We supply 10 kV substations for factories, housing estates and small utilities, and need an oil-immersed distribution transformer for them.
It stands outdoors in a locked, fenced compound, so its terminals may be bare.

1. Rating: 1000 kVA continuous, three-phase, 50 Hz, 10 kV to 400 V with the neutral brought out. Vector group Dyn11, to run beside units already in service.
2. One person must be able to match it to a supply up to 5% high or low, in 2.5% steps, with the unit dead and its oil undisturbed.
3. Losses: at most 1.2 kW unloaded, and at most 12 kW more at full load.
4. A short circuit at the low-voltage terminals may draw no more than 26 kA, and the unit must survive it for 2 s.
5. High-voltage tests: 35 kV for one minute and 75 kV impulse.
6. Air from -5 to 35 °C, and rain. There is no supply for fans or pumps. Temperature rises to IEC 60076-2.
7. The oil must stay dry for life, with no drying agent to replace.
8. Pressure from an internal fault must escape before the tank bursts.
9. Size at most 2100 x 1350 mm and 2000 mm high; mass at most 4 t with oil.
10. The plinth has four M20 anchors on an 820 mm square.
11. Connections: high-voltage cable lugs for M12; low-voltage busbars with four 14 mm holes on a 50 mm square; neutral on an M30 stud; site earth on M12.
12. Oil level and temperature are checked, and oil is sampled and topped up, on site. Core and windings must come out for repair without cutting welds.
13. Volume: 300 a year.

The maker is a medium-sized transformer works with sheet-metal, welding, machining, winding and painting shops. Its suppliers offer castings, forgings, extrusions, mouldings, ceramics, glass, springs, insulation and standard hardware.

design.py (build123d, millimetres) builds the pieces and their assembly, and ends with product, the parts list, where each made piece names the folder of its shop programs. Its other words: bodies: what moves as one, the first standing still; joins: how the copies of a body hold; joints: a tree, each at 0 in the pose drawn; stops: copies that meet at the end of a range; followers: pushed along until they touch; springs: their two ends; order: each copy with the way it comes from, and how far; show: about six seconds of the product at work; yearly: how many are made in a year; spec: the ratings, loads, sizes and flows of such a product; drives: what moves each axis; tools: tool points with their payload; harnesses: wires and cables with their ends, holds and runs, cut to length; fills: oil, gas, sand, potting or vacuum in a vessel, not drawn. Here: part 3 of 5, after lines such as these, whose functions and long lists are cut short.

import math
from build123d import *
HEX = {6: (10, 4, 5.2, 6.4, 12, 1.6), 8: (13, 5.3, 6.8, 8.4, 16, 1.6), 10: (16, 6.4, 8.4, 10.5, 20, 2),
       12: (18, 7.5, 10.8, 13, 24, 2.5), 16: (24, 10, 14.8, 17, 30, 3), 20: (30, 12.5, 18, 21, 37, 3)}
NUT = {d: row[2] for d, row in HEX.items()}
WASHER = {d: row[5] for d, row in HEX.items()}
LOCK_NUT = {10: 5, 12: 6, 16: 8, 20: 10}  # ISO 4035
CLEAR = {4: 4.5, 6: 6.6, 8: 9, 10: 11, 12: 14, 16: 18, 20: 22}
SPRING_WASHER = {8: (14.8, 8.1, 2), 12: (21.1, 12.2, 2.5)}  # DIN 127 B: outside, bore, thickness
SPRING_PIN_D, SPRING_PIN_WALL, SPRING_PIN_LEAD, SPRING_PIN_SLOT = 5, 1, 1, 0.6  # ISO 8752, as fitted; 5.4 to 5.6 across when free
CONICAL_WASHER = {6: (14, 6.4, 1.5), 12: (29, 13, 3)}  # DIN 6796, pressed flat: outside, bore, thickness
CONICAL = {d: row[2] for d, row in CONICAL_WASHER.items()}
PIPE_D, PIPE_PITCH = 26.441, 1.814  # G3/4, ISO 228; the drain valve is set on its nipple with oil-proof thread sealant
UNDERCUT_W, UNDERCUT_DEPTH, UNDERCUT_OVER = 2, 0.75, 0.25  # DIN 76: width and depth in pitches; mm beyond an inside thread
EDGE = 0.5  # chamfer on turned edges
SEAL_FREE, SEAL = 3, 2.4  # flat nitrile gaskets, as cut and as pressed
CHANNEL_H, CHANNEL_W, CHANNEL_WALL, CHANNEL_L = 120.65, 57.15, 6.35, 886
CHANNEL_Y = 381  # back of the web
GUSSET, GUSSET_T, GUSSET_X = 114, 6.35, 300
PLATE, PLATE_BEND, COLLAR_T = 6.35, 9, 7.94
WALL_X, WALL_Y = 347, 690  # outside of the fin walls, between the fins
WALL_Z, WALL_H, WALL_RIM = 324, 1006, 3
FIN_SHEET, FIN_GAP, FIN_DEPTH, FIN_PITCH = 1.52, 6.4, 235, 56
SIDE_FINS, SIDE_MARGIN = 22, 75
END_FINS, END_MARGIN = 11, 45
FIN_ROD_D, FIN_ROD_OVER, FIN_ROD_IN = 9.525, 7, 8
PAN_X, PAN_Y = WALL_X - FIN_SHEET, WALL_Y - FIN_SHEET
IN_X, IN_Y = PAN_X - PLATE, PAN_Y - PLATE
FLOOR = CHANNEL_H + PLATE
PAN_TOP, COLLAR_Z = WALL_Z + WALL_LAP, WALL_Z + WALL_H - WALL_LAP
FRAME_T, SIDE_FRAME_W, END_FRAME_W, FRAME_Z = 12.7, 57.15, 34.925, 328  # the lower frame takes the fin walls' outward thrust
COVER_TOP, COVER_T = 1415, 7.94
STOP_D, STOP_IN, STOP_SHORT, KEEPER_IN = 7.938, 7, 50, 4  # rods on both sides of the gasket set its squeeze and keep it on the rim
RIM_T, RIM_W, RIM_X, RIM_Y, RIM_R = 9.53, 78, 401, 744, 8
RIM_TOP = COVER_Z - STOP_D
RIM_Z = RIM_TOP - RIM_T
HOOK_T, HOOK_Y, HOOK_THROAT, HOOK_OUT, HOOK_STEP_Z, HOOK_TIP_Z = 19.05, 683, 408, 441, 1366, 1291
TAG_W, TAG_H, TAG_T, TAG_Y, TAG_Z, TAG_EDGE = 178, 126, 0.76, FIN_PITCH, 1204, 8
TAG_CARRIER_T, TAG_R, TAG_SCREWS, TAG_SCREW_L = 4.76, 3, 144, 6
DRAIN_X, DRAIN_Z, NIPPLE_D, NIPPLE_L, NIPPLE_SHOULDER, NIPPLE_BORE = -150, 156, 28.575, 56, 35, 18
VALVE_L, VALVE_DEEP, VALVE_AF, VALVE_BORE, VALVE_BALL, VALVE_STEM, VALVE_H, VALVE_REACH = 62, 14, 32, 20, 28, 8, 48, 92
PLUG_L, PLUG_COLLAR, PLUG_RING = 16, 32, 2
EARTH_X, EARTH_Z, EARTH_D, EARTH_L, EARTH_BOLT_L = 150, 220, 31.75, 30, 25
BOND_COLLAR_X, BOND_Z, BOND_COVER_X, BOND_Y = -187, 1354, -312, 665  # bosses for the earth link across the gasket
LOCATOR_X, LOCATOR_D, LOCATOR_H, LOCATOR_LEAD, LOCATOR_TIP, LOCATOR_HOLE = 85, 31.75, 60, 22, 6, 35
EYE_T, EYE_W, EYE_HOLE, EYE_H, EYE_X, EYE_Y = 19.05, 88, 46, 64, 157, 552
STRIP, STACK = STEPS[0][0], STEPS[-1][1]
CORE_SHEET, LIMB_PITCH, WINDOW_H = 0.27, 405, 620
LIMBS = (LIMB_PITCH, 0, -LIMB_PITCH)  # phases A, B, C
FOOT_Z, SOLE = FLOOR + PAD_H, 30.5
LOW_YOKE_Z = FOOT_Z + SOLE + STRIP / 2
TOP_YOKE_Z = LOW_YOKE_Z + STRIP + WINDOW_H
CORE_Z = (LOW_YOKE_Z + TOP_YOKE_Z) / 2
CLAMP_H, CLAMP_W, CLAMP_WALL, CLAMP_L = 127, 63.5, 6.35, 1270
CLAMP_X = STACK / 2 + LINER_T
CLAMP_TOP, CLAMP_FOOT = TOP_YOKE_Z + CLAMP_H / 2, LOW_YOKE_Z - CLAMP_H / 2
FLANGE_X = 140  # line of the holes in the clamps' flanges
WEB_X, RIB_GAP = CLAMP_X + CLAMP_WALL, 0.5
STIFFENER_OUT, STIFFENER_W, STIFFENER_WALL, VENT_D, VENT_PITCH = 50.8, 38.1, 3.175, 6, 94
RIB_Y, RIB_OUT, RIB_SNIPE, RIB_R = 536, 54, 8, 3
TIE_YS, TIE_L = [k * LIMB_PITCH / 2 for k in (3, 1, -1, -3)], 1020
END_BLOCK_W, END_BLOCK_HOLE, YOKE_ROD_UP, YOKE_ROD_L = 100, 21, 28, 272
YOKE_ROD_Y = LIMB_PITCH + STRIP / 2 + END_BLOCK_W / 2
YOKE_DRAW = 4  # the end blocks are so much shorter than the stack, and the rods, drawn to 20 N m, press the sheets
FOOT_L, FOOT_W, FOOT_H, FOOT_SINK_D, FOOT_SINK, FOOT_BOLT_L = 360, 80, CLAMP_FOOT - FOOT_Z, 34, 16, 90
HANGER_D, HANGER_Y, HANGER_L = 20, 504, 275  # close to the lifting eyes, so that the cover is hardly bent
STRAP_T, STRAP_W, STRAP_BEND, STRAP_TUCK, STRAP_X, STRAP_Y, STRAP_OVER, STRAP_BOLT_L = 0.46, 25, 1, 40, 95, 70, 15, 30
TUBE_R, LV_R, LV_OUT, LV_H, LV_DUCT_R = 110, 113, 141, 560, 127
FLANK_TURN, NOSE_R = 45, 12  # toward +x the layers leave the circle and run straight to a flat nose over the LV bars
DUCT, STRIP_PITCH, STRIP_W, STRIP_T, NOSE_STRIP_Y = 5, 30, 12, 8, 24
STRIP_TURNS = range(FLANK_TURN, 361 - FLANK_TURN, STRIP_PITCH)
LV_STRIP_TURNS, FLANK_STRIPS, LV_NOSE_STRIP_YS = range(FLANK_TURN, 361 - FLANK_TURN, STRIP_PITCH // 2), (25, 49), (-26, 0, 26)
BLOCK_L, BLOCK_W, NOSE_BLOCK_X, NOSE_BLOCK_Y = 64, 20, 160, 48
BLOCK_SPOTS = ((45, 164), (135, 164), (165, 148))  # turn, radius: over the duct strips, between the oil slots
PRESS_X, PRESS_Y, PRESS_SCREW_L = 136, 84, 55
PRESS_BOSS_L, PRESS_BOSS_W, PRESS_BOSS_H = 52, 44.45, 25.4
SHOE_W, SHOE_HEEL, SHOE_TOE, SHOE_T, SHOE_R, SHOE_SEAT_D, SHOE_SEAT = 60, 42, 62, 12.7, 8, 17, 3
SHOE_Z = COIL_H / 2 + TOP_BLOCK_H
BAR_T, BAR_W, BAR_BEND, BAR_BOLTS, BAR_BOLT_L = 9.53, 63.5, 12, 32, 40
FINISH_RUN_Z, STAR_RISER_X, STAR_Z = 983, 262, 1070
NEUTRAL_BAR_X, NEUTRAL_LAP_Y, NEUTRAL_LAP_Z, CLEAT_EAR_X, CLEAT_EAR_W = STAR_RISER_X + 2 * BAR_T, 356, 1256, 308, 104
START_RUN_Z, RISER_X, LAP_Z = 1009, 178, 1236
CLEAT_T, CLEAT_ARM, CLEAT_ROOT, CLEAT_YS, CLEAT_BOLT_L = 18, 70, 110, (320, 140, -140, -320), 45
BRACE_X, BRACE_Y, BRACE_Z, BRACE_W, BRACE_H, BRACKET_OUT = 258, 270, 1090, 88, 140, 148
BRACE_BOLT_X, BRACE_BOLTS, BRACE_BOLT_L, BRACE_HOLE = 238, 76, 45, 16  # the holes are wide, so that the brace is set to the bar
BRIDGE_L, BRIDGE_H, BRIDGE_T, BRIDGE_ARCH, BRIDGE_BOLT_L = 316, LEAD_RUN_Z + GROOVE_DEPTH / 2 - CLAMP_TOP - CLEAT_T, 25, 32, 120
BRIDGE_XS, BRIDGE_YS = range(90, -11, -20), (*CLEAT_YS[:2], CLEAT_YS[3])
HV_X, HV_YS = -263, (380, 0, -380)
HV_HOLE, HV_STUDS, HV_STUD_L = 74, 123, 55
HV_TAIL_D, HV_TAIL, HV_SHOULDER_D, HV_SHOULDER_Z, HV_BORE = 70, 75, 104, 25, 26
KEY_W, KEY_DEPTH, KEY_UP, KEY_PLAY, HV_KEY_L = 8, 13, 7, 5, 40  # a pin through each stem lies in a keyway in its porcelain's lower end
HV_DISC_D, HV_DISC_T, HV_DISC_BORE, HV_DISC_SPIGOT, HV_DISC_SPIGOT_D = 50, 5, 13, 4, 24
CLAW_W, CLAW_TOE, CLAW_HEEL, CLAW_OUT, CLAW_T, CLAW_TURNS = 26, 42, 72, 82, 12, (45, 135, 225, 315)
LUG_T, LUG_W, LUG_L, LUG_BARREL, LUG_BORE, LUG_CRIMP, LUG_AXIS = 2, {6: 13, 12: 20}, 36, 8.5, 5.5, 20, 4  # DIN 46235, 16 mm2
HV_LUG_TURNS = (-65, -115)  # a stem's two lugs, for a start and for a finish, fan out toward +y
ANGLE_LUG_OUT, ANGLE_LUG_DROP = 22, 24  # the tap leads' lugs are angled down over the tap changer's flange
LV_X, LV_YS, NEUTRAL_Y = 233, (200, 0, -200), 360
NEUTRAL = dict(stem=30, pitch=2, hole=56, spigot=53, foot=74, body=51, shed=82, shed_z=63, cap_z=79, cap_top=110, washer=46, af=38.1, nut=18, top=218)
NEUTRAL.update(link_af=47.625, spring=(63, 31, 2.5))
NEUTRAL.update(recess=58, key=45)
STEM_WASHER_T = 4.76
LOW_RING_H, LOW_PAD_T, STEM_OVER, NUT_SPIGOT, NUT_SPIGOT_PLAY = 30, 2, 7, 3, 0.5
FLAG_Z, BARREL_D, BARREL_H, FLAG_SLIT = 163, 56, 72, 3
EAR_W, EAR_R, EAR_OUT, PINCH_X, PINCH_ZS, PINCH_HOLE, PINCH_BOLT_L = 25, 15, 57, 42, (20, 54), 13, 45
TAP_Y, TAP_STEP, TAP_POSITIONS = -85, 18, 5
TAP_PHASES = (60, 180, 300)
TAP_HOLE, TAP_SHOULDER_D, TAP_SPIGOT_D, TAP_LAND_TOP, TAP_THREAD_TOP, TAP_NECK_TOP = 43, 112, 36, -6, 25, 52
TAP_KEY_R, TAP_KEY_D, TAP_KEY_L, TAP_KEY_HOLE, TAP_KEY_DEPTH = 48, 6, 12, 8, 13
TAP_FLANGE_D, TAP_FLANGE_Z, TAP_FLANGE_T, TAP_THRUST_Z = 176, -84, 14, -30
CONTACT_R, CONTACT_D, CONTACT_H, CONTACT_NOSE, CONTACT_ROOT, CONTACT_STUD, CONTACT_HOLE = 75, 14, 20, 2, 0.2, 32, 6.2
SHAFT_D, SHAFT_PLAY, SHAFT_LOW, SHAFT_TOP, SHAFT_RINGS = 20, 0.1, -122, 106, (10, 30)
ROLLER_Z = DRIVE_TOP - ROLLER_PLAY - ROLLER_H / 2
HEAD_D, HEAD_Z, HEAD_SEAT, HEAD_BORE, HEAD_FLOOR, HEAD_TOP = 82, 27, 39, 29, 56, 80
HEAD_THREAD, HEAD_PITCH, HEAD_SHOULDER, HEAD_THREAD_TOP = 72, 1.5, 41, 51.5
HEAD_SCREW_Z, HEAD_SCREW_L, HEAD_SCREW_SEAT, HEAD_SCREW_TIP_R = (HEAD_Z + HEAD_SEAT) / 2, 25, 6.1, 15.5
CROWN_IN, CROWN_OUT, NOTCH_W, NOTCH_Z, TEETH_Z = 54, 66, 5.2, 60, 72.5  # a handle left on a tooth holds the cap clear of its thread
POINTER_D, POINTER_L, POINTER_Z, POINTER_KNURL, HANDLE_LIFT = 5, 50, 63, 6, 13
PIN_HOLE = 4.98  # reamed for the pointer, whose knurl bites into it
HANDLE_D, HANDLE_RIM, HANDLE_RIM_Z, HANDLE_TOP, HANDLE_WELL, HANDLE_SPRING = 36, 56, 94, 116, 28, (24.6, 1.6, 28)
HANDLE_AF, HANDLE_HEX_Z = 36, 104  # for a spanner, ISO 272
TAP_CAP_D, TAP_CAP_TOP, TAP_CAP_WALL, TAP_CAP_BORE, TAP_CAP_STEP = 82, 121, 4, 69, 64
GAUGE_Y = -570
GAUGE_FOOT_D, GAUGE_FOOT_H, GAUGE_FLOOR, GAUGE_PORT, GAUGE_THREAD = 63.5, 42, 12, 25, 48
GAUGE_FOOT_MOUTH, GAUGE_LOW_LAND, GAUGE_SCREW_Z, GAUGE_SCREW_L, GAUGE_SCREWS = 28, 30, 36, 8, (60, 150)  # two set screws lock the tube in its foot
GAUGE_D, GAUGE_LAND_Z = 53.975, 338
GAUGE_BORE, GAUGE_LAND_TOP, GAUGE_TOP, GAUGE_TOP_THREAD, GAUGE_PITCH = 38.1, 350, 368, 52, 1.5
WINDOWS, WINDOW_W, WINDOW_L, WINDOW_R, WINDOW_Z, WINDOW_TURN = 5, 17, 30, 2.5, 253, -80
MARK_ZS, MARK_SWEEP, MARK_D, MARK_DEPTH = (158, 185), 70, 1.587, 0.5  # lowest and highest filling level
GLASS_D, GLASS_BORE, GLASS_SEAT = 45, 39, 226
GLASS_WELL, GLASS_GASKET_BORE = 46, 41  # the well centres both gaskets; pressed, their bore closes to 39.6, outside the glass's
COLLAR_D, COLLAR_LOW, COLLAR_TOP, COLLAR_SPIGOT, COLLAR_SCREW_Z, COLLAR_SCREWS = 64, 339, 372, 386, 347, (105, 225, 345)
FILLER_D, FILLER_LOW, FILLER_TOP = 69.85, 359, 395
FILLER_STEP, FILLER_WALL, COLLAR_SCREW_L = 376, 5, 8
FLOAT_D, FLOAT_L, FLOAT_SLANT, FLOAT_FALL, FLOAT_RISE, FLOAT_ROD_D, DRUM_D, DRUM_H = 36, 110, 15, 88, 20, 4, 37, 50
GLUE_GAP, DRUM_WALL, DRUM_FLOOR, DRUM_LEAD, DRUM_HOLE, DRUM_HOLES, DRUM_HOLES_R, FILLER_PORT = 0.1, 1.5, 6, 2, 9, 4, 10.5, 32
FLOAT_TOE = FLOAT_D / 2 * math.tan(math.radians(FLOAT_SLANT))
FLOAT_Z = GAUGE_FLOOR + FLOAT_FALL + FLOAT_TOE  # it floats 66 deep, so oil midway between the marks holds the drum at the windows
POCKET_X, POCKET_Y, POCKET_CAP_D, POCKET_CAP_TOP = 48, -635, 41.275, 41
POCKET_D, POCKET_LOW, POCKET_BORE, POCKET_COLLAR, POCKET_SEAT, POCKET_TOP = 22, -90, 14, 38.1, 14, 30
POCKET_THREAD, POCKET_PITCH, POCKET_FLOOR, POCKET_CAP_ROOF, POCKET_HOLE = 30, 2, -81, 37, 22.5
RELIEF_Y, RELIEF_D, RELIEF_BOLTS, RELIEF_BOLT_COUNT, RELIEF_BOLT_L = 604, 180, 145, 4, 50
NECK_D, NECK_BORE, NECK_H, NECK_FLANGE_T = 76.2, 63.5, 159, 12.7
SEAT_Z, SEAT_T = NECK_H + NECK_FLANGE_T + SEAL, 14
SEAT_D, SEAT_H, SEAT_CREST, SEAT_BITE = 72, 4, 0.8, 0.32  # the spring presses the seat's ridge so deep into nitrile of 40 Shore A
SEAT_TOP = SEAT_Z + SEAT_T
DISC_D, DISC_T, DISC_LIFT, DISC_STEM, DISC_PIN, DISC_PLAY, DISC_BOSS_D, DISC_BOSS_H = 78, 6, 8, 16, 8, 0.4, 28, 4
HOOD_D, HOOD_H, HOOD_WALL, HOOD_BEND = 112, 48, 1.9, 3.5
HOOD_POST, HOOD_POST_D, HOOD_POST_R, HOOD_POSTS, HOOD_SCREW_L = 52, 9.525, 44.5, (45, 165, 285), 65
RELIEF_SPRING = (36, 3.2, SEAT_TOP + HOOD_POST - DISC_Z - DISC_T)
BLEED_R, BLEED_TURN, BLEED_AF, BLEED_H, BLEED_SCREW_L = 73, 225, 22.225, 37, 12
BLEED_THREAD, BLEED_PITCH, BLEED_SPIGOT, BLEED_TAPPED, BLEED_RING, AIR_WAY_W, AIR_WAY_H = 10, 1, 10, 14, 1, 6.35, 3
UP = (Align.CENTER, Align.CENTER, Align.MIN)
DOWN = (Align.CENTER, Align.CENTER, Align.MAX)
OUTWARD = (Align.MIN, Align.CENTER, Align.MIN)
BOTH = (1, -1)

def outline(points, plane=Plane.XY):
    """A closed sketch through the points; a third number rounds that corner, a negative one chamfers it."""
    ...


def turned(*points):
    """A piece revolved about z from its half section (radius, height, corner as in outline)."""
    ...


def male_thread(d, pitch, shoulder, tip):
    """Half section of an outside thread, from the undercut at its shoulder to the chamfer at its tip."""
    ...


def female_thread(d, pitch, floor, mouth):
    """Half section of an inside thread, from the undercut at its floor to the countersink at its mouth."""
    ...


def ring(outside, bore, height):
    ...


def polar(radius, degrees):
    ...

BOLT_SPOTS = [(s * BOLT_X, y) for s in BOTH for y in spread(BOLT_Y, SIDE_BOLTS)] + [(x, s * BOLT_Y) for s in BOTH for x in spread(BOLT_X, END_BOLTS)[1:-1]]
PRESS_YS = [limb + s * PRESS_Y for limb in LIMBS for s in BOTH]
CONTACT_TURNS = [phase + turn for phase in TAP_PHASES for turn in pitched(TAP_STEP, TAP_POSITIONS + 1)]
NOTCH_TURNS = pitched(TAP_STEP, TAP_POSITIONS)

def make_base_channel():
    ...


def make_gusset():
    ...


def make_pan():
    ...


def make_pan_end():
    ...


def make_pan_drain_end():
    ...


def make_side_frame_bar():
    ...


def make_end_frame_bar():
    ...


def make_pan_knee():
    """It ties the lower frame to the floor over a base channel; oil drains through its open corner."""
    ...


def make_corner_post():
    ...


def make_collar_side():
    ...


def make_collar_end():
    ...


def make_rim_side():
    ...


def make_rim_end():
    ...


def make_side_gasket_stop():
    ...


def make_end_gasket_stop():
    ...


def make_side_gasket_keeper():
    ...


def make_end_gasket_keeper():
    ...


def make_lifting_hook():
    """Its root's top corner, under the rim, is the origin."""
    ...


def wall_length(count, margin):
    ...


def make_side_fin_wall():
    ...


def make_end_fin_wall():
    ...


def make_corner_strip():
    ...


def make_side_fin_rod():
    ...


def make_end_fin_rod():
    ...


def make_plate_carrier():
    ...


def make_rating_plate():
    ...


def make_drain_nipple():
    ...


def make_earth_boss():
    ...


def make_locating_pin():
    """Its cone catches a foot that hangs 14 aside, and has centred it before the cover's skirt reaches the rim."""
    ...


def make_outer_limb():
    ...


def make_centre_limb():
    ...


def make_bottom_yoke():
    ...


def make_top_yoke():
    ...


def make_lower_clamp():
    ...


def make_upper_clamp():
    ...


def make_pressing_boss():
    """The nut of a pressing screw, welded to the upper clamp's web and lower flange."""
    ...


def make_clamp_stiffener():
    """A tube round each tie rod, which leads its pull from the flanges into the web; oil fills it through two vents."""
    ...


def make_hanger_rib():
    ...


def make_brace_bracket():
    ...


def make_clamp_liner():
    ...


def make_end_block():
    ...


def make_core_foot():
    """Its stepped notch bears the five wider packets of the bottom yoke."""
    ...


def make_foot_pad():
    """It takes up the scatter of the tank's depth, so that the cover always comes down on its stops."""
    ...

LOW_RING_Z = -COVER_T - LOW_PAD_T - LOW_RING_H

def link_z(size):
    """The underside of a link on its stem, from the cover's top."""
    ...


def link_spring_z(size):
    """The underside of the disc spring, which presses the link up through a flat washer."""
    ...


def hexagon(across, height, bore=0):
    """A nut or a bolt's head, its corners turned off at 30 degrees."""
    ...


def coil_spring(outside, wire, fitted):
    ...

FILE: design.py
def make_tap_head():
    """Five notches hold the pointer; the crown's high part stops it beyond the last ones."""
    rim, land, crown, spigot, bore = HEAD_D / 2, HEAD_THREAD / 2, CROWN_OUT / 2, TAP_SPIGOT_D / 2, HEAD_BORE / 2
    with BuildPart() as head:
        add(turned((spigot, HEAD_Z, -EDGE), (rim, HEAD_Z, -EDGE), (rim, HEAD_SEAT), (land, HEAD_SEAT), (land, HEAD_SHOULDER),
                   *male_thread(HEAD_THREAD, HEAD_PITCH, HEAD_SHOULDER, HEAD_THREAD_TOP), (crown, HEAD_THREAD_TOP), (crown, HEAD_TOP, -EDGE),
                   (CROWN_IN / 2, HEAD_TOP, -EDGE), (CROWN_IN / 2, HEAD_FLOOR), (bore, HEAD_FLOOR), (bore, TAP_NECK_TOP), (spigot, TAP_NECK_TOP)))
        with BuildSketch(Plane.XY.offset(NOTCH_Z)):
            with Locations([Rot(0, 0, turn) * Pos(crown, 0) for turn in NOTCH_TURNS]):
                Rectangle(CROWN_OUT - CROWN_IN + 2, NOTCH_W)
        extrude(amount=HEAD_TOP - NOTCH_Z, mode=Mode.SUBTRACT)
        extrude(outline([(0, 0), polar(HEAD_D, NOTCH_TURNS[0]), polar(HEAD_D, NOTCH_TURNS[-1])], Plane.XY.offset(TEETH_Z)), HEAD_TOP - TEETH_Z, mode=Mode.SUBTRACT)
        with Locations(Location((0, 0, HEAD_SCREW_Z), (90, 0, 0))):
            Hole(3)  # two set screws M6
    return head.part


def make_tap_handle():
    """It is lifted by its knurled rim, and turned by a spanner on its hexagon."""
    hub, rim, seat = HANDLE_D / 2, HANDLE_RIM / 2, SHAFT_TOP - HANDLE_SPRING[2]
    with BuildPart() as handle:
        add(turned((SHAFT_D / 2, HEAD_FLOOR, -EDGE), (hub, HEAD_FLOOR, -EDGE), (hub, HANDLE_RIM_Z, 3), (rim, HANDLE_RIM_Z, 2), (rim, HANDLE_HEX_Z, 2),
                   (HANDLE_WELL / 2, HANDLE_HEX_Z), (HANDLE_WELL / 2, seat), (SHAFT_D / 2, seat)))
        with BuildSketch(Plane.XY.offset(HANDLE_HEX_Z)):
            RegularPolygon(HANDLE_AF / 2, 6, major_radius=False, rotation=90)
            Circle(HANDLE_WELL / 2, mode=Mode.SUBTRACT)
        extrude(amount=HANDLE_TOP - HANDLE_HEX_Z)
        chamfer(handle.edges().filter_by(GeomType.CIRCLE).sort_by(Axis.Z)[-1], EDGE)
        with Locations(Location((0, 0, POINTER_Z), (0, 90, 0))):
            Hole(PIN_HOLE / 2)
    return handle.part


def make_pointer_pin():
    """It is knurled where it sits in the handle's wall on the side of its tip."""
    with BuildPart() as pin:
        Cylinder(POINTER_D / 2, POINTER_L, align=UP)
        chamfer(pin.edges().filter_by(GeomType.CIRCLE), EDGE)
    return pin.part


def make_handle_spring():
    return coil_spring(*HANDLE_SPRING)


def make_tap_cap():
    low, roof, out, room = HEAD_SEAT + SEAL, TAP_CAP_TOP - TAP_CAP_WALL, TAP_CAP_D / 2, TAP_CAP_BORE / 2
    return turned((out, low, -EDGE), (out, TAP_CAP_TOP, 6), (0, TAP_CAP_TOP), (0, roof), (room, roof, 2), (room, TAP_CAP_STEP), *female_thread(HEAD_THREAD, HEAD_PITCH, TAP_CAP_STEP, low))


def make_tap_cap_gasket():
    return ring(HEAD_D, HEAD_THREAD, SEAL_FREE)


# ---- Oil gauge, filler and thermometer pocket: z from the cover's top


def make_gauge_foot():
    """The tube's shoulder lands on its rim, which sets the gasket's squeeze; thread and set screws lie on the dry side."""
    port, out = GAUGE_PORT / 2, GAUGE_FOOT_D / 2
    with BuildPart() as foot:
        add(turned((out, GAUGE_FOOT_H, -1), (out, 0), (port, 0), (port, GAUGE_FLOOR), *female_thread(GAUGE_THREAD, GAUGE_PITCH, GAUGE_FLOOR, GAUGE_FOOT_MOUTH),
                   (GAUGE_THREAD / 2 + UNDERCUT_OVER, GAUGE_FOOT_H)))
        with Locations([Rot(0, 0, turn) * Location((0, 0, GAUGE_SCREW_Z), (0, 90, 0)) for turn in GAUGE_SCREWS]):
            Cylinder(3, GAUGE_FOOT_D, align=UP, mode=Mode.SUBTRACT)  # M6
    return foot.part


def make_gauge_gasket():
    return ring(GLASS_WELL, GLASS_GASKET_BORE, SEAL_FREE)


def make_gauge_foot_gasket():
    return ring(GAUGE_THREAD - 2, GAUGE_BORE, SEAL_FREE)


def gauge_window(turn):
    with BuildSketch(Plane.YZ.rotated((0, 0, turn))) as window:
        with Locations((0, WINDOW_Z)):
            RectangleRounded(WINDOW_W, WINDOW_L, WINDOW_R)
    return window.sketch


def make_gauge_tube():
    """Locking screws bear on a plain land behind each thread. The collar lands on its top end, which sets the squeeze of the glass's gaskets."""
    low, out, bore, land, well = GAUGE_FLOOR + SEAL, GAUGE_D / 2, GAUGE_BORE / 2, GAUGE_TOP_THREAD / 2, GLASS_WELL / 2
    with BuildPart() as tube:
        add(turned((bore, low), *male_thread(GAUGE_THREAD, GAUGE_PITCH, GAUGE_LOW_LAND, low)[::-1], (GAUGE_THREAD / 2, GAUGE_LOW_LAND), (GAUGE_THREAD / 2, GAUGE_FOOT_H),
                   (out, GAUGE_FOOT_H), (out, GAUGE_LAND_Z), (land, GAUGE_LAND_Z),
                   (land, GAUGE_LAND_TOP), *male_thread(GAUGE_TOP_THREAD, GAUGE_PITCH, GAUGE_LAND_TOP, GAUGE_TOP), (well, GAUGE_TOP), (well, GLASS_SEAT), (bore, GLASS_SEAT)))
        for k in range(WINDOWS):
            extrude(gauge_window(360 * k / WINDOWS), GAUGE_D, mode=Mode.SUBTRACT)
        with BuildSketch(Plane.XZ.rotated((0, 0, -MARK_SWEEP / 2))):
            with Locations([(out + MARK_D / 2 - MARK_DEPTH, z) for z in MARK_ZS]):
                Circle(MARK_D / 2)
        revolve(axis=Axis.Z, revolution_arc=MARK_SWEEP, mode=Mode.SUBTRACT)
    return tube.part


def make_gauge_glass():
    return ring(GLASS_D, GLASS_BORE, GAUGE_TOP - GLASS_SEAT - 2 * SEAL)


def make_gauge_collar():
    roof, port, out, skirt, mouth = GAUGE_TOP, FILLER_PORT / 2, COLLAR_D / 2, GAUGE_TOP_THREAD / 2 + UNDERCUT_OVER, GAUGE_LAND_TOP + 2
    with BuildPart() as collar:
        add(turned((skirt, COLLAR_LOW, -EDGE), (out, COLLAR_LOW, -2), (out, COLLAR_TOP, -EDGE), *male_thread(GAUGE_THREAD, GAUGE_PITCH, COLLAR_TOP, COLLAR_SPIGOT),
                   (port, COLLAR_SPIGOT), (port, roof), *female_thread(GAUGE_TOP_THREAD, GAUGE_PITCH, roof, mouth)))
        with Locations([Rot(0, 0, turn) * Location((0, 0, COLLAR_SCREW_Z), (0, 90, 0)) for turn in COLLAR_SCREWS]):
            Cylinder(2, COLLAR_D, align=UP, mode=Mode.SUBTRACT)  # locking screws M4
    return collar.part


def make_filler_cap():
    """Its skirt sheds rain over the collar."""
    seat, roof = COLLAR_SPIGOT + SEAL, FILLER_TOP - FILLER_WALL
    out, skirt, room = FILLER_D / 2, COLLAR_D / 2 + 0.5, FILLER_PORT / 2 + 1
    return turned((skirt, FILLER_STEP), (skirt, FILLER_LOW), (out, FILLER_LOW, -EDGE), (out, FILLER_TOP, 5), (0, FILLER_TOP), (0, roof), (room, roof), (room, seat),
                  *female_thread(GAUGE_THREAD, GAUGE_PITCH, seat, FILLER_STEP))


def make_float():
    """Its lower end is cut on a slant, so that it leaves the filling port open when it has sunk."""
    with BuildPart() as body:
        with Locations((0, 0, -2 * FLOAT_TOE)):
            add(ring(FLOAT_D, FLOAT_ROD_D + GLUE_GAP, FLOAT_L + 2 * FLOAT_TOE))
        split(bisect_by=Plane.XY.rotated((0, -FLOAT_SLANT, 0)))
    return body.part


def make_float_rod():
    with BuildPart() as stem:
        Cylinder(FLOAT_ROD_D / 2, FILLER_TOP - FILLER_WALL - FLOAT_RISE - FLOAT_Z, align=UP)
    return stem.part


def make_level_drum():
    """Its chamfer leads it from the glass into the tube as it sinks."""
    r, bore = DRUM_D / 2, (FLOAT_ROD_D + GLUE_GAP) / 2
    with BuildPart() as drum:
        add(turned((bore, 0), (r, 0, -DRUM_LEAD), (r, DRUM_H, -EDGE), (r - DRUM_WALL, DRUM_H), (r - DRUM_WALL, DRUM_FLOOR), (bore, DRUM_FLOOR)))
        with PolarLocations(DRUM_HOLES_R, DRUM_HOLES):  # oil poured in at the filler runs through
            Hole(DRUM_HOLE / 2)
    return drum.part


def make_thermometer_pocket():
    bore, tube, collar = POCKET_BORE / 2, POCKET_D / 2, POCKET_COLLAR / 2
    point = POCKET_FLOOR - bore * math.tan(math.radians(20))
    return turned((0, POCKET_LOW), (tube, POCKET_LOW, 3), (tube, 0), (collar, 0), (collar, POCKET_SEAT, -EDGE),
                  *male_thread(POCKET_THREAD, POCKET_PITCH, POCKET_SEAT, POCKET_TOP), (bore, POCKET_TOP), (bore, POCKET_FLOOR), (0, point))


def make_pocket_cap():
    out = POCKET_CAP_D / 2
    return turned((out, POCKET_SEAT, -EDGE), (out, POCKET_CAP_TOP, 3), (0, POCKET_CAP_TOP), (0, POCKET_CAP_ROOF), *female_thread(POCKET_THREAD, POCKET_PITCH, POCKET_CAP_ROOF, POCKET_SEAT))


# ---- Pressure relief valve


def make_relief_neck():
    return ring(NECK_D, NECK_BORE, NECK_H)


def relief_ring(thick):
    with BuildPart() as flange:
        add(ring(RELIEF_D, NECK_BORE, thick))
        with PolarLocations(RELIEF_BOLTS / 2, RELIEF_BOLT_COUNT):
            Hole(CLEAR[12] / 2)
    return flange.part


def make_relief_flange():
    return relief_ring(NECK_FLANGE_T)


def make_relief_gasket():
    return relief_ring(SEAL_FREE)


def make_relief_seat():
    bore, lip, rim = NECK_BORE / 2, SEAT_D / 2, RELIEF_D / 2
    crest = [((bore + lip + s * SEAT_CREST) / 2, SEAT_T + SEAT_H, EDGE) for s in BOTH]
    with BuildPart() as seat:
        add(turned((bore, 0), (rim, 0, -EDGE), (rim, SEAT_T, -EDGE), (lip, SEAT_T), *crest, (bore, SEAT_T)))
        with PolarLocations(RELIEF_BOLTS / 2, RELIEF_BOLT_COUNT):
            Hole(CLEAR[12] / 2)
        with Locations([polar(HOOD_POST_R, turn) for turn in HOOD_POSTS]):
            Hole(3)  # M6
        with Locations(polar(BLEED_R, BLEED_TURN)):
            Hole(BLEED_THREAD / 2)  # M10 x 1
        with Locations(Rot(0, 0, BLEED_TURN)):  # air way over the gasket, from the bore to the bleeder
            Box(BLEED_R, AIR_WAY_W, AIR_WAY_H, align=OUTWARD, mode=Mode.SUBTRACT)
    return seat.part


def make_relief_disc():
    """The hood guides its pin, and the three posts its rim."""
    shoulder = DISC_T + RELIEF_SPRING[2] - DISC_LIFT
    top, pin = shoulder + DISC_LIFT + HOOD_WALL + 2, (DISC_PIN - DISC_PLAY) / 2
    return turned((0, 0), (DISC_D / 2, 0), (DISC_D / 2, DISC_T, -EDGE), (DISC_BOSS_D / 2, DISC_T), (DISC_BOSS_D / 2, DISC_T + DISC_BOSS_H, -1),
                  (DISC_STEM / 2, DISC_T + DISC_BOSS_H, 2), (DISC_STEM / 2, shoulder, -EDGE), (pin, shoulder), (pin, top, -1), (0, top))


def make_relief_seal():
    return ring(DISC_D, NECK_BORE - 8, SEAL_FREE)


def make_relief_spring():
    return coil_spring(*RELIEF_SPRING)


def make_hood_post():
    return ring(HOOD_POST_D, CLEAR[6], HOOD_POST)


def make_relief_hood():
    """The underside of its roof is on z = 0."""
    out, low = HOOD_D / 2, HOOD_WALL - HOOD_H
    with BuildPart() as hood:
        add(turned((DISC_PIN / 2, 0), (out - HOOD_WALL, 0, HOOD_BEND), (out - HOOD_WALL, low), (out, low), (out, HOOD_WALL, HOOD_BEND + HOOD_WALL), (DISC_PIN / 2, HOOD_WALL)))
        with Locations([polar(HOOD_POST_R, turn) for turn in HOOD_POSTS]):
            Hole(CLEAR[6] / 2)
    return hood.part


def make_bleeder():
    with BuildPart() as body:
        add(hexagon(BLEED_AF, BLEED_H))
        add(turned((0, 0), *male_thread(BLEED_THREAD, BLEED_PITCH, 0, -BLEED_SPIGOT), (0, -BLEED_SPIGOT)))
        Hole(2.5)
        with Locations((0, 0, BLEED_H)):
            Cylinder(3, BLEED_TAPPED, align=DOWN, mode=Mode.SUBTRACT)  # M6
    return body.part


# ---- Bought parts


def make_bolt(d, length):
    with BuildPart() as bolt:
        Cylinder(d / 2, length, align=DOWN)
        chamfer(bolt.edges().sort_by(Axis.Z)[0], 0.6)
        add(hexagon(*HEX[d][:2]))
    return bolt.part


def make_nut(d):
    return hexagon(HEX[d][0], NUT[d], d)


def make_lock_nut(d):
    return hexagon(HEX[d][0], LOCK_NUT[d], d)


def make_washer(d):
    return ring(HEX[d][4], HEX[d][3], WASHER[d])


def make_spring_washer(d):
    outside, bore, thick = SPRING_WASHER[d]
    with BuildPart() as washer:
        add(ring(outside, bore, thick))
        with Locations(Location((outside / 2, 0, thick / 2), (30, 0, 0))):
            Box(outside / 2, 0.6, 4 * thick, mode=Mode.SUBTRACT)
    return washer.part


def make_threaded_rod(d, length):
    with BuildPart() as bar:
        Cylinder(d / 2, length, align=DOWN)
        chamfer(bar.edges().filter_by(GeomType.CIRCLE), 0.6)
    return bar.part


def make_weld_stud():
    """With its weld collar, 13 x 4 by ISO 13918."""
    return turned((0, 0), (6.5, 0), (6.5, 3), (5, 4), (5, HV_STUD_L - 1), (4, HV_STUD_L), (0, HV_STUD_L))


def make_weld_pin():
    """With its flange, 7.5 x 1 by ISO 13918."""
    return turned((0, 0), (3.75, 0), (3.75, 1), (TAP_KEY_D / 2, 1), (TAP_KEY_D / 2, TAP_KEY_L, -EDGE), (0, TAP_KEY_L))


def make_cable_lug(stud):
    half, neck = LUG_W[stud] / 2, LUG_L - LUG_CRIMP + 2
    with BuildPart() as lug:
        with BuildSketch():
            Circle(half)
            add(outline([(0, half), (0, -half), (half, -half), (neck, -2), (neck, 2), (half, half)]))
            Circle(HEX[stud][3] / 2, mode=Mode.SUBTRACT)
        extrude(amount=LUG_T)
        with Locations(Location((LUG_L, 0, LUG_AXIS), (0, 90, 0))):
            Cylinder(LUG_BARREL / 2, LUG_CRIMP, align=DOWN)
            Cylinder(LUG_BORE / 2, LUG_CRIMP - 3, align=DOWN, mode=Mode.SUBTRACT)
    return lug.part


def make_angle_lug(stud):
    half, neck = LUG_W[stud] / 2, LUG_BARREL / 4
    with BuildPart() as lug:
        with BuildSketch():
            Circle(half)
            add(outline([(0, half), (0, -half), (2 * half, -half), (ANGLE_LUG_OUT, -neck), (ANGLE_LUG_OUT, neck), (2 * half, half)]))
            Circle(HEX[stud][3] / 2, mode=Mode.SUBTRACT)
        extrude(amount=LUG_T)
        with Locations((ANGLE_LUG_OUT, 0, -ANGLE_LUG_DROP)):
            Cylinder(LUG_BARREL / 2, ANGLE_LUG_DROP + LUG_T, align=UP)
            Cylinder(LUG_BORE / 2, LUG_CRIMP - 3, align=UP, mode=Mode.SUBTRACT)
    return lug.part


def make_set_screw(length):
    with BuildPart() as screw:
        add(make_threaded_rod(6, length))
        with BuildSketch():
            RegularPolygon(1.5, 6, major_radius=False)
        extrude(amount=-3.5, mode=Mode.SUBTRACT)
    return screw.part


def make_pan_screw(length):
    with BuildPart() as screw:
        add(turned((0, -length), (1.6, -length), (2, 0.4 - length), (2, 0), (4, 0), (4, 3.1, 1.8), (0, 3.1)))
        with BuildSketch(Plane.XY.offset(3.1)):
            Rectangle(4.2, 0.9)
            Rectangle(0.9, 4.2)
        extrude(amount=-1.8, mode=Mode.SUBTRACT)
    return screw.part


def make_spring_pin(length):
    with BuildPart() as pin:
        Cylinder(SPRING_PIN_D / 2, length, align=DOWN)
        chamfer(pin.edges().filter_by(GeomType.CIRCLE), SPRING_PIN_LEAD, SPRING_PIN_WALL / 2)
        Cylinder(SPRING_PIN_D / 2 - SPRING_PIN_WALL, length, align=DOWN, mode=Mode.SUBTRACT)
        with Locations((0, -SPRING_PIN_D / 2)):
            Box(SPRING_PIN_SLOT, SPRING_PIN_D, length, align=DOWN, mode=Mode.SUBTRACT)
    return pin.part


def make_shaft_o_ring():
    with BuildPart() as seal:
        Torus(9.25, 1.25)
    return seal.part


def make_shaft_circlip():
    with BuildPart() as clip:
        with BuildSketch():
            with Locations((0, 0.5)):
                Circle(11.6)
            with Locations((0, -5.7)):
                Rectangle(11.6, 13.5, align=(Align.CENTER, Align.MAX))
            Circle(13.5, mode=Mode.INTERSECT)
            Circle(9.5, mode=Mode.SUBTRACT)
            Rectangle(3.6, 17.5, align=(Align.CENTER, Align.MAX), mode=Mode.SUBTRACT)
            with Locations([(s * 3.8, -10.8) for s in BOTH]):
                Circle(1, mode=Mode.SUBTRACT)
        extrude(amount=1.2)
    return clip.part


def make_drain_valve_body():
    with BuildPart() as body:
        Cylinder(VALVE_BALL / 2 + 2.5, VALVE_L - 2 * VALVE_DEEP - 1, rotation=(0, 90, 0))
        for s in BOTH:
            with BuildSketch(Plane.YZ.offset(s * VALVE_L / 2)):
                RegularPolygon(VALVE_AF / 2, 6, major_radius=False)
            extrude(amount=-s * (VALVE_DEEP + 1))
        Cylinder(VALVE_STEM / 2 + 3.5, 0.66 * VALVE_H, align=UP)
        Cylinder(VALVE_BORE / 2, VALVE_L, rotation=(0, 90, 0), mode=Mode.SUBTRACT)
        with Locations([(s * (VALVE_L - VALVE_DEEP) / 2, 0) for s in BOTH]):
            Cylinder(PIPE_D / 2, VALVE_DEEP, rotation=(0, 90, 0), mode=Mode.SUBTRACT)
        Sphere(VALVE_BALL / 2 + 0.15, mode=Mode.SUBTRACT)
        Cylinder(VALVE_STEM / 2 + 0.1, VALVE_H, align=UP, mode=Mode.SUBTRACT)
    return body.part


def make_drain_valve_lever():
    low, thick, wide = 0.66 * VALVE_H + 0.3, 3, 16
    with BuildPart() as lever:
        Sphere(VALVE_BALL / 2)
        Cylinder(VALVE_STEM / 2, low + 2 * thick + 2, align=UP)
        Cylinder(VALVE_BORE / 2, VALVE_L, rotation=(0, 90, 0), mode=Mode.SUBTRACT)
        under = [(-wide / 2, low), (12, low), (26, VALVE_H - thick), (VALVE_REACH, VALVE_H - thick)]
        extrude(outline(under + [(x, z + thick) for x, z in under[::-1]], Plane.XZ), wide / 2, both=True)
        with BuildSketch(Plane.XY.offset(low + thick)):
            RegularPolygon(0.8 * VALVE_STEM, 6, major_radius=False)
        extrude(amount=4.4)
    return lever.part


def make_drain_plug():
    with BuildPart() as plug:
        Cylinder(PIPE_D / 2, PLUG_L, align=DOWN)
        chamfer(plug.edges().sort_by(Axis.Z)[0], 1.3)
        Cylinder(PLUG_COLLAR / 2, 4, align=UP)
        with BuildSketch(Plane.XY.offset(4)):
            RegularPolygon(6, 6, major_radius=False)
        extrude(amount=-9, mode=Mode.SUBTRACT)
    return plug.part


# ---- Places

TO_LV, TO_HV, TO_BACK, TO_FRONT, FLIP = Rot(0, 90, 0), Rot(0, -90, 0), Rot(-90, 0, 0), Rot(90, 0, 0), Rot(180, 0, 0)  # where z points
UPRIGHT = Plane.YZ.location
HALVES = (Rot(0, 0, 0), Rot(0, 0, 180))


def up(places, height):
    return [place * Pos(0, 0, height) for place in places]


def behind(places, grip):
    """The far side of a bolted joint, z pointing out of it."""
    return [place * FLIP for place in up(places, -grip)]


def at(places, piece):
    return [place * piece for place in places]


FIN_ROD_ZS = (WALL_Z + FIN_ROD_IN, WALL_Z + WALL_H - FIN_ROD_IN)
FIN_ROD_OUT = FIN_DEPTH + FIN_ROD_D / 2
HOOKS = [h * Pos(PAN_X, y, RIM_Z) * TO_FRONT for h in HALVES for y in (HOOK_Y, HOOK_T - HOOK_Y)]
EYES = [Pos(a * EYE_X, b * EYE_Y, COVER_TOP) * UPRIGHT for a in BOTH for b in BOTH]
TAG = Pos(WALL_X + FIN_DEPTH, TAG_Y, TAG_Z) * UPRIGHT
VALVE_Y = PAN_Y + NIPPLE_L - VALVE_DEEP + 1 + VALVE_L / 2
VALVE = Pos(DRAIN_X, VALVE_Y, DRAIN_Z)
EARTHS = [Pos(EARTH_X, PAN_Y, EARTH_Z) * TO_BACK, Pos(BOND_COLLAR_X, PAN_Y, BOND_Z) * TO_BACK * Rot(0, 0, 180), Pos(BOND_COVER_X, BOND_Y, COVER_TOP) * Rot(0, 0, 90)]
BOND_LUGS = up(EARTHS[1:], EARTH_L)
EARTH_SEATS = up(EARTHS[:1], EARTH_L) + up(BOND_LUGS, LUG_T)
COILS = [Pos(0, y, CORE_Z) for y in LIMBS]
OVERTURNED = [coil * FLIP for coil in COILS]
COIL_ENDS = OVERTURNED + COILS
RING_BLOCKS = [Pos(NOSE_BLOCK_X, s * NOSE_BLOCK_Y) for s in BOTH] + [Rot(0, 0, s * turn) * Pos(radius, 0) for turn, radius in BLOCK_SPOTS for s in BOTH]
BLOCKS = [coil * place for coil in COILS for place in RING_BLOCKS]
SHOES = [coil * Pos(a * PRESS_X, b * PRESS_Y, SHOE_Z) * HALVES[a != b] for coil in COILS for a in BOTH for b in BOTH]  # the heels face the LV bars
PRESS_BOSSES = [h * Pos(WEB_X, y, CLAMP_TOP - CLAMP_H + CLAMP_WALL) for h in HALVES for y in PRESS_YS]
PRESS_SCREWS = [h * Pos(PRESS_X, y, CORE_Z + SHOE_Z + SHOE_T - SHOE_SEAT + PRESS_SCREW_L) for h in HALVES for y in PRESS_YS]
WEDGES = [coil * h * Pos(STACK / 2, 0) for coil in COILS for h in HALVES]
YOKE_ZS = (LOW_YOKE_Z, TOP_YOKE_Z)
HV_BUSHINGS = [Pos(HV_X, y, COVER_TOP) for y in HV_YS]

CLAWS = [bushing * Rot(0, 0, turn) * Pos(HV_STUDS / 2, 0) for bushing in HV_BUSHINGS for turn in CLAW_TURNS]
HV_TAILS = behind(HV_BUSHINGS, HV_TAIL + HV_DISC_T)
HV_NUT_STACK = WASHER[12] + NUT[12]
HV_LUGS = [tail * Pos(0, 0, HV_NUT_STACK + k * LUG_T) * Rot(0, 0, turn) for k, turn in enumerate(HV_LUG_TURNS) for tail in HV_TAILS]
HV_LUG_SEATS = up(HV_TAILS, HV_NUT_STACK + 2 * LUG_T)
LV_BUSHINGS = [Pos(LV_X, y, COVER_TOP) for y in LV_YS]
NEUTRALS = [Pos(LV_X, NEUTRAL_Y, COVER_TOP)]
NEUTRAL_NUT_TOP = NEUTRAL["cap_top"] + STEM_WASHER_T + NEUTRAL["nut"]
TAP, GAUGE, POCKET, RELIEF = (Pos(x, y, COVER_TOP) for x, y in ((0, TAP_Y), (0, GAUGE_Y), (POCKET_X, POCKET_Y), (0, RELIEF_Y)))
CONTACTS = [TAP * Rot(0, 0, turn) * Pos(CONTACT_R, 0, TAP_FLANGE_Z + TAP_FLANGE_T) for turn in CONTACT_TURNS]
TAP_LUGS = up(CONTACTS, CONICAL[6] + NUT[6])
SPOKES = [TAP * Rot(0, 0, turn) * Pos(0, 0, ROLLER_Z) * TO_LV for turn in TAP_PHASES]
POSTS = [RELIEF * Pos(*polar(HOOD_POST_R, turn), SEAT_TOP) for turn in HOOD_POSTS]
BLEEDER = RELIEF * Pos(*polar(BLEED_R, BLEED_TURN), SEAT_TOP + BLEED_RING)

# Bolted joints: the faces on the heads' side, and those on the nuts' side
COVER_HEADS = [Pos(x, y, COVER_TOP) for x, y in BOLT_SPOTS]
COVER_NUTS = behind(COVER_HEADS, COVER_TOP - RIM_Z)
YOKE_GRIP = 2 * WEB_X
YOKE_HEADS = [Pos(YOKE_GRIP / 2, a * YOKE_ROD_Y, z + b * YOKE_ROD_UP) * TO_LV for z in YOKE_ZS for a in BOTH for b in BOTH]
YOKE_ENDS = YOKE_HEADS + behind(YOKE_HEADS, YOKE_GRIP)
TIE_GRIP = CLAMP_TOP - CLAMP_FOOT
TIE_HEADS = [Pos(s * FLANGE_X, y, CLAMP_TOP) for s in BOTH for y in TIE_YS]
TIE_ENDS = TIE_HEADS + behind(TIE_HEADS, TIE_GRIP)
FOOT_HEADS = [Pos(a * FLANGE_X, b * LIMB_PITCH, FOOT_Z + FOOT_SINK) * FLIP for a in BOTH for b in BOTH]
FOOT_NUTS = behind(FOOT_HEADS, FOOT_H + CLAMP_WALL - FOOT_SINK)
HANGERS = [Pos(a * FLANGE_X, b * HANGER_Y) for a in BOTH for b in BOTH]
HANGER_ENDS = up(HANGERS, CLAMP_TOP) + behind(up(HANGERS, CLAMP_TOP), CLAMP_WALL)
CLEAT_HEADS = [Pos(s * FLANGE_X, CLEAT_YS[2], CLAMP_TOP + CLEAT_T) for s in BOTH]
CLEAT_NUTS = behind(CLEAT_HEADS, CLEAT_T + CLAMP_WALL)
CLEAT_Z, BRIDGE_TOP = CLAMP_TOP + CLEAT_T / 2, CLAMP_TOP + CLEAT_T + BRIDGE_H
BRIDGE_HEADS = [Pos(s * FLANGE_X, y, BRIDGE_TOP) for s in BOTH for y in BRIDGE_YS]
BRIDGE_NUTS = behind(BRIDGE_HEADS, BRIDGE_H + CLEAT_T + CLAMP_WALL)
STRAP_HEADS = [Pos(-FLANGE_X, STRAP_Y, CLAMP_TOP + STRAP_T)]
STRAP_NUTS = behind(STRAP_HEADS, STRAP_T + CLAMP_WALL)
LAPS = [*[(STAR_RISER_X, y, STAR_Z) for y in LIMBS], *[(NEUTRAL_BAR_X - BAR_T, NEUTRAL_LAP_Y, z) for z in (STAR_Z, NEUTRAL_LAP_Z)],
        *[(RISER_X - BAR_T, y, LAP_Z) for y in (*LIMBS[::2], *LV_YS)]]
LAP_HEADS = [Pos(x, y, z + s * BAR_BOLTS / 2) * TO_HV for x, y, z in LAPS for s in BOTH]
LAP_NUTS = behind(LAP_HEADS, 2 * BAR_T)
BRACE_HEADS = [Pos(BRACE_BOLT_X, y, TOP_YOKE_Z + s * BRACE_BOLTS / 2) * TO_FRONT for y in (BRACE_Y - CLEAT_T, -BRACE_Y - PLATE) for s in BOTH]
BRACE_NUTS = behind(BRACE_HEADS, CLEAT_T + PLATE)
PINCH_HEADS = [bushing * Pos(PINCH_X, -EAR_W / 2, FLAG_Z + z) * TO_FRONT for bushing in LV_BUSHINGS for z in PINCH_ZS]
PINCH_NUTS = behind(PINCH_HEADS, EAR_W)
RELIEF_HEADS = [RELIEF * Pos(*polar(RELIEF_BOLTS / 2, 360 * k / RELIEF_BOLT_COUNT), SEAT_TOP) for k in range(RELIEF_BOLT_COUNT)]
RELIEF_NUTS = behind(RELIEF_HEADS, SEAT_TOP - NECK_H)


def strips(radius):
    places = [Rot(0, 0, turn) * Pos(radius, 0) for turn in STRIP_TURNS] + [Pos(radius + 2 * BAR_T, s * NOSE_STRIP_Y) for s in BOTH]
    return [coil * place for coil in COILS for place in places]


def lv_strips():
    places = [Rot(0, 0, turn) * Pos(LV_DUCT_R, 0) for turn in LV_STRIP_TURNS] + [Pos(LV_DUCT_R + BAR_T, y) for y in LV_NOSE_STRIP_YS]
    places += [Rot(0, 0, s * FLANK_TURN) * Pos(LV_DUCT_R, -s * along) for s in BOTH for along in FLANK_STRIPS]
    return [coil * place for coil in COILS for place in places]


def stem_pins(bushings, low, length):
    return at([place * Pos(0, length / 2) * TO_BACK for place in up(bushings, low + KEY_UP)], make_spring_pin(length))


def ring_pads(bushings):
    return up(bushings, LOW_RING_Z + LOW_RING_H) + up(bushings, LOW_RING_Z - LOW_PAD_T)


def link_nuts(bushings, size):
    """Over the link, and under its disc spring."""
    return up(bushings, link_z(size) + BAR_T) + behind(bushings, -link_spring_z(size))


if __name__ == "__main__":
    nut, washer = {d: make_nut(d) for d in HEX}, {d: make_washer(d) for d in HEX}
    conical = {d: ring(*sizes) for d, sizes in CONICAL_WASHER.items()}
    assembly = Compound(children=[
        *at([h * Pos(0, -CHANNEL_Y, CHANNEL_H / 2) * Rot(0, 0, -90) for h in HALVES], make_base_channel()),  # Base channel
        *at([h * Pos(s * GUSSET_X - GUSSET_T / 2, -CHANNEL_Y, CHANNEL_H) * UPRIGHT for h in HALVES for s in BOTH], make_gusset()),  # Gusset
        Pos(0, 0, CHANNEL_H) * make_pan(),  # Pan-1
        Pos(0, -IN_Y, FLOOR) * TO_FRONT * make_pan_end(),  # Pan end-1
        Pos(0, PAN_Y, FLOOR) * TO_FRONT * make_pan_drain_end(),  # Pan drain end-1
        *at([h * Pos(LOCATOR_X, LIMB_PITCH, FLOOR) for h in HALVES], make_locating_pin()),  # Locating pin
        *at([h * Pos(IN_X, s * (CHANNEL_Y + CHANNEL_WALL / 2), FLOOR) * TO_FRONT for h in HALVES for s in BOTH], make_pan_knee()),  # Pan knee
        *at([h * Pos(IN_X - SIDE_FRAME_W / 2, 0, FRAME_Z) * TO_BACK for h in HALVES], make_side_frame_bar()),  # Side frame bar
        *at([h * Pos(0, IN_Y - END_FRAME_W / 2, FRAME_Z) * TO_LV for h in HALVES], make_end_frame_bar()),  # End frame bar
        *at([h * Pos(PAN_X, s * PAN_Y, (PAN_TOP + COLLAR_Z) / 2) * Rot(0, 0, 45 + 45 * s) * TO_BACK for h in HALVES for s in BOTH], make_corner_post()),  # Corner post
        *at([h * Pos(PAN_X - COLLAR_T / 2, 0, (COLLAR_Z + RIM_Z) / 2) * UPRIGHT for h in HALVES], make_collar_side()),  # Collar side
        *at([h * Pos(0, PAN_Y - COLLAR_T / 2, (COLLAR_Z + RIM_Z) / 2) * TO_FRONT for h in HALVES], make_collar_end()),  # Collar end
        *at([h * Pos(RIM_X, 0, RIM_Z) for h in HALVES], make_rim_side()),  # Rim side
        *at([h * Pos(0, RIM_Y, RIM_Z) for h in HALVES], make_rim_end()),  # Rim end
        *at([h * Pos(RIM_X - STOP_IN, 0, RIM_TOP + STOP_D / 2) * TO_BACK for h in HALVES], make_side_gasket_stop()),  # Side gasket stop
        *at([h * Pos(0, RIM_Y - STOP_IN, RIM_TOP + STOP_D / 2) * TO_LV for h in HALVES], make_end_gasket_stop()),  # End gasket stop
        *at([h * Pos(RIM_X - RIM_W + KEEPER_IN, 0, RIM_TOP + STOP_D / 2) * TO_BACK for h in HALVES], make_side_gasket_keeper()),  # Side gasket keeper
        *at([h * Pos(0, RIM_Y - RIM_W + KEEPER_IN, RIM_TOP + STOP_D / 2) * TO_LV for h in HALVES], make_end_gasket_keeper()),  # End gasket keeper
        *at(HOOKS, make_lifting_hook()),  # Lifting hook
        *at([h * Pos(PAN_X, wall_length(SIDE_FINS, SIDE_MARGIN) / 2, WALL_Z) * Rot(0, 0, -90) for h in HALVES], make_side_fin_wall()),  # Side fin wall
        *at([h * Pos(-wall_length(END_FINS, END_MARGIN) / 2, PAN_Y, WALL_Z) for h in HALVES], make_end_fin_wall()),  # End fin wall
        *at([h * Pos(PAN_X, s * PAN_Y, WALL_Z + WALL_H / 2) * Rot(90 * s, 0, 0) for h in HALVES for s in BOTH], make_corner_strip()),  # Corner strip
        *at([h * Pos(WALL_X + FIN_ROD_OUT, 0, z) * TO_BACK for h in HALVES for z in FIN_ROD_ZS], make_side_fin_rod()),  # Side fin rod
        *at([h * Pos(0, WALL_Y + FIN_ROD_OUT, z) * TO_LV for h in HALVES for z in FIN_ROD_ZS], make_end_fin_rod()),  # End fin rod
        TAG * make_plate_carrier(),  # Plate carrier-1
        TAG * Pos(0, 0, TAG_CARRIER_T) * make_rating_plate(),  # Rating plate-1
        *at([TAG * Pos(a * TAG_SCREWS / 2, b * (TAG_H / 2 - TAG_EDGE), TAG_CARRIER_T + TAG_T) for a in BOTH for b in BOTH], make_pan_screw(TAG_SCREW_L)),  # Plate screw
        Pos(DRAIN_X, PAN_Y, DRAIN_Z) * TO_BACK * make_drain_nipple(),  # Drain nipple-1
        VALVE * Rot(0, 0, 90) * make_drain_valve_body(),  # Drain valve body-1
        VALVE * make_drain_valve_lever(),  # Drain valve lever-1
        VALVE * TO_BACK * Pos(0, 0, VALVE_L / 2) * ring(PLUG_COLLAR, 27, PLUG_RING),  # Drain sealing ring-1
        VALVE * TO_BACK * Pos(0, 0, VALVE_L / 2 + PLUG_RING) * make_drain_plug(),  # Drain plug-1
        *at(EARTHS, make_earth_boss()),  # Earth boss
        *at(BOND_LUGS, make_cable_lug(12)),  # Earth link lug
        *at(EARTH_SEATS, washer[12]),  # Earth washer
        *at(up(EARTH_SEATS, WASHER[12]), make_spring_washer(12)),  # Earth lock washer
        *at(up(EARTH_SEATS, WASHER[12] + SPRING_WASHER[12][2]), make_bolt(12, EARTH_BOLT_L)),  # Earth bolt

        *at([h * Pos(0, LIMB_PITCH, FOOT_Z) for h in HALVES], make_core_foot()),  # Core foot
        *at([h * Pos(s * FLANGE_X, LIMB_PITCH, FLOOR) for h in HALVES for s in BOTH], make_foot_pad()),  # Foot pad
        Pos(0, 0, LOW_YOKE_Z) * make_bottom_yoke(),  # Bottom yoke-1
        *at([h * COILS[0] for h in HALVES], make_outer_limb()),  # Outer limb
        COILS[1] * make_centre_limb(),  # Centre limb-1
        Pos(0, 0, TOP_YOKE_Z) * make_top_yoke(),  # Top yoke-1
        *at([Pos(YOKE_DRAW / 2, s * YOKE_ROD_Y, z) for z in YOKE_ZS for s in BOTH], make_end_block()),  # End block
        *at([h * Pos(STACK / 2, 0, z) * UPRIGHT for z in YOKE_ZS for h in HALVES], make_clamp_liner()),  # Clamp liner
        *at([h * Pos(CLAMP_X, 0, LOW_YOKE_Z) for h in HALVES], make_lower_clamp()),  # Lower clamp
        *at([h * Pos(CLAMP_X, 0, TOP_YOKE_Z) for h in HALVES], make_upper_clamp()),  # Upper clamp
        *at([h * Pos(WEB_X + STIFFENER_OUT / 2, y, z) for z in YOKE_ZS for h in HALVES for y in TIE_YS], make_clamp_stiffener()),  # Clamp stiffener
        *at([h * Pos(WEB_X, s * RIB_Y, TOP_YOKE_Z) * TO_FRONT for h in HALVES for s in BOTH], make_hanger_rib()),  # Hanger rib
        *at([Pos(WEB_X, s * (BRACE_Y + PLATE / 2), TOP_YOKE_Z) * TO_FRONT for s in BOTH], make_brace_bracket()),  # Brace bracket
        *at(PRESS_BOSSES, make_pressing_boss()),  # Pressing boss
        *at(PRESS_SCREWS, make_bolt(16, PRESS_SCREW_L)),  # Pressing screw
        *at([boss * Pos(PRESS_X - WEB_X, 0, PRESS_BOSS_H) for boss in PRESS_BOSSES], make_lock_nut(16)),  # Pressing lock nut
        *at(up(YOKE_HEADS, (YOKE_ROD_L - YOKE_GRIP) / 2), make_threaded_rod(16, YOKE_ROD_L)),  # Yoke rod
        *at(YOKE_ENDS, washer[16]),  # Yoke washer
        *at(up(YOKE_ENDS, WASHER[16]), nut[16]),  # Yoke nut
        *at(up(YOKE_ENDS, WASHER[16] + NUT[16]), make_lock_nut(16)),  # Yoke lock nut
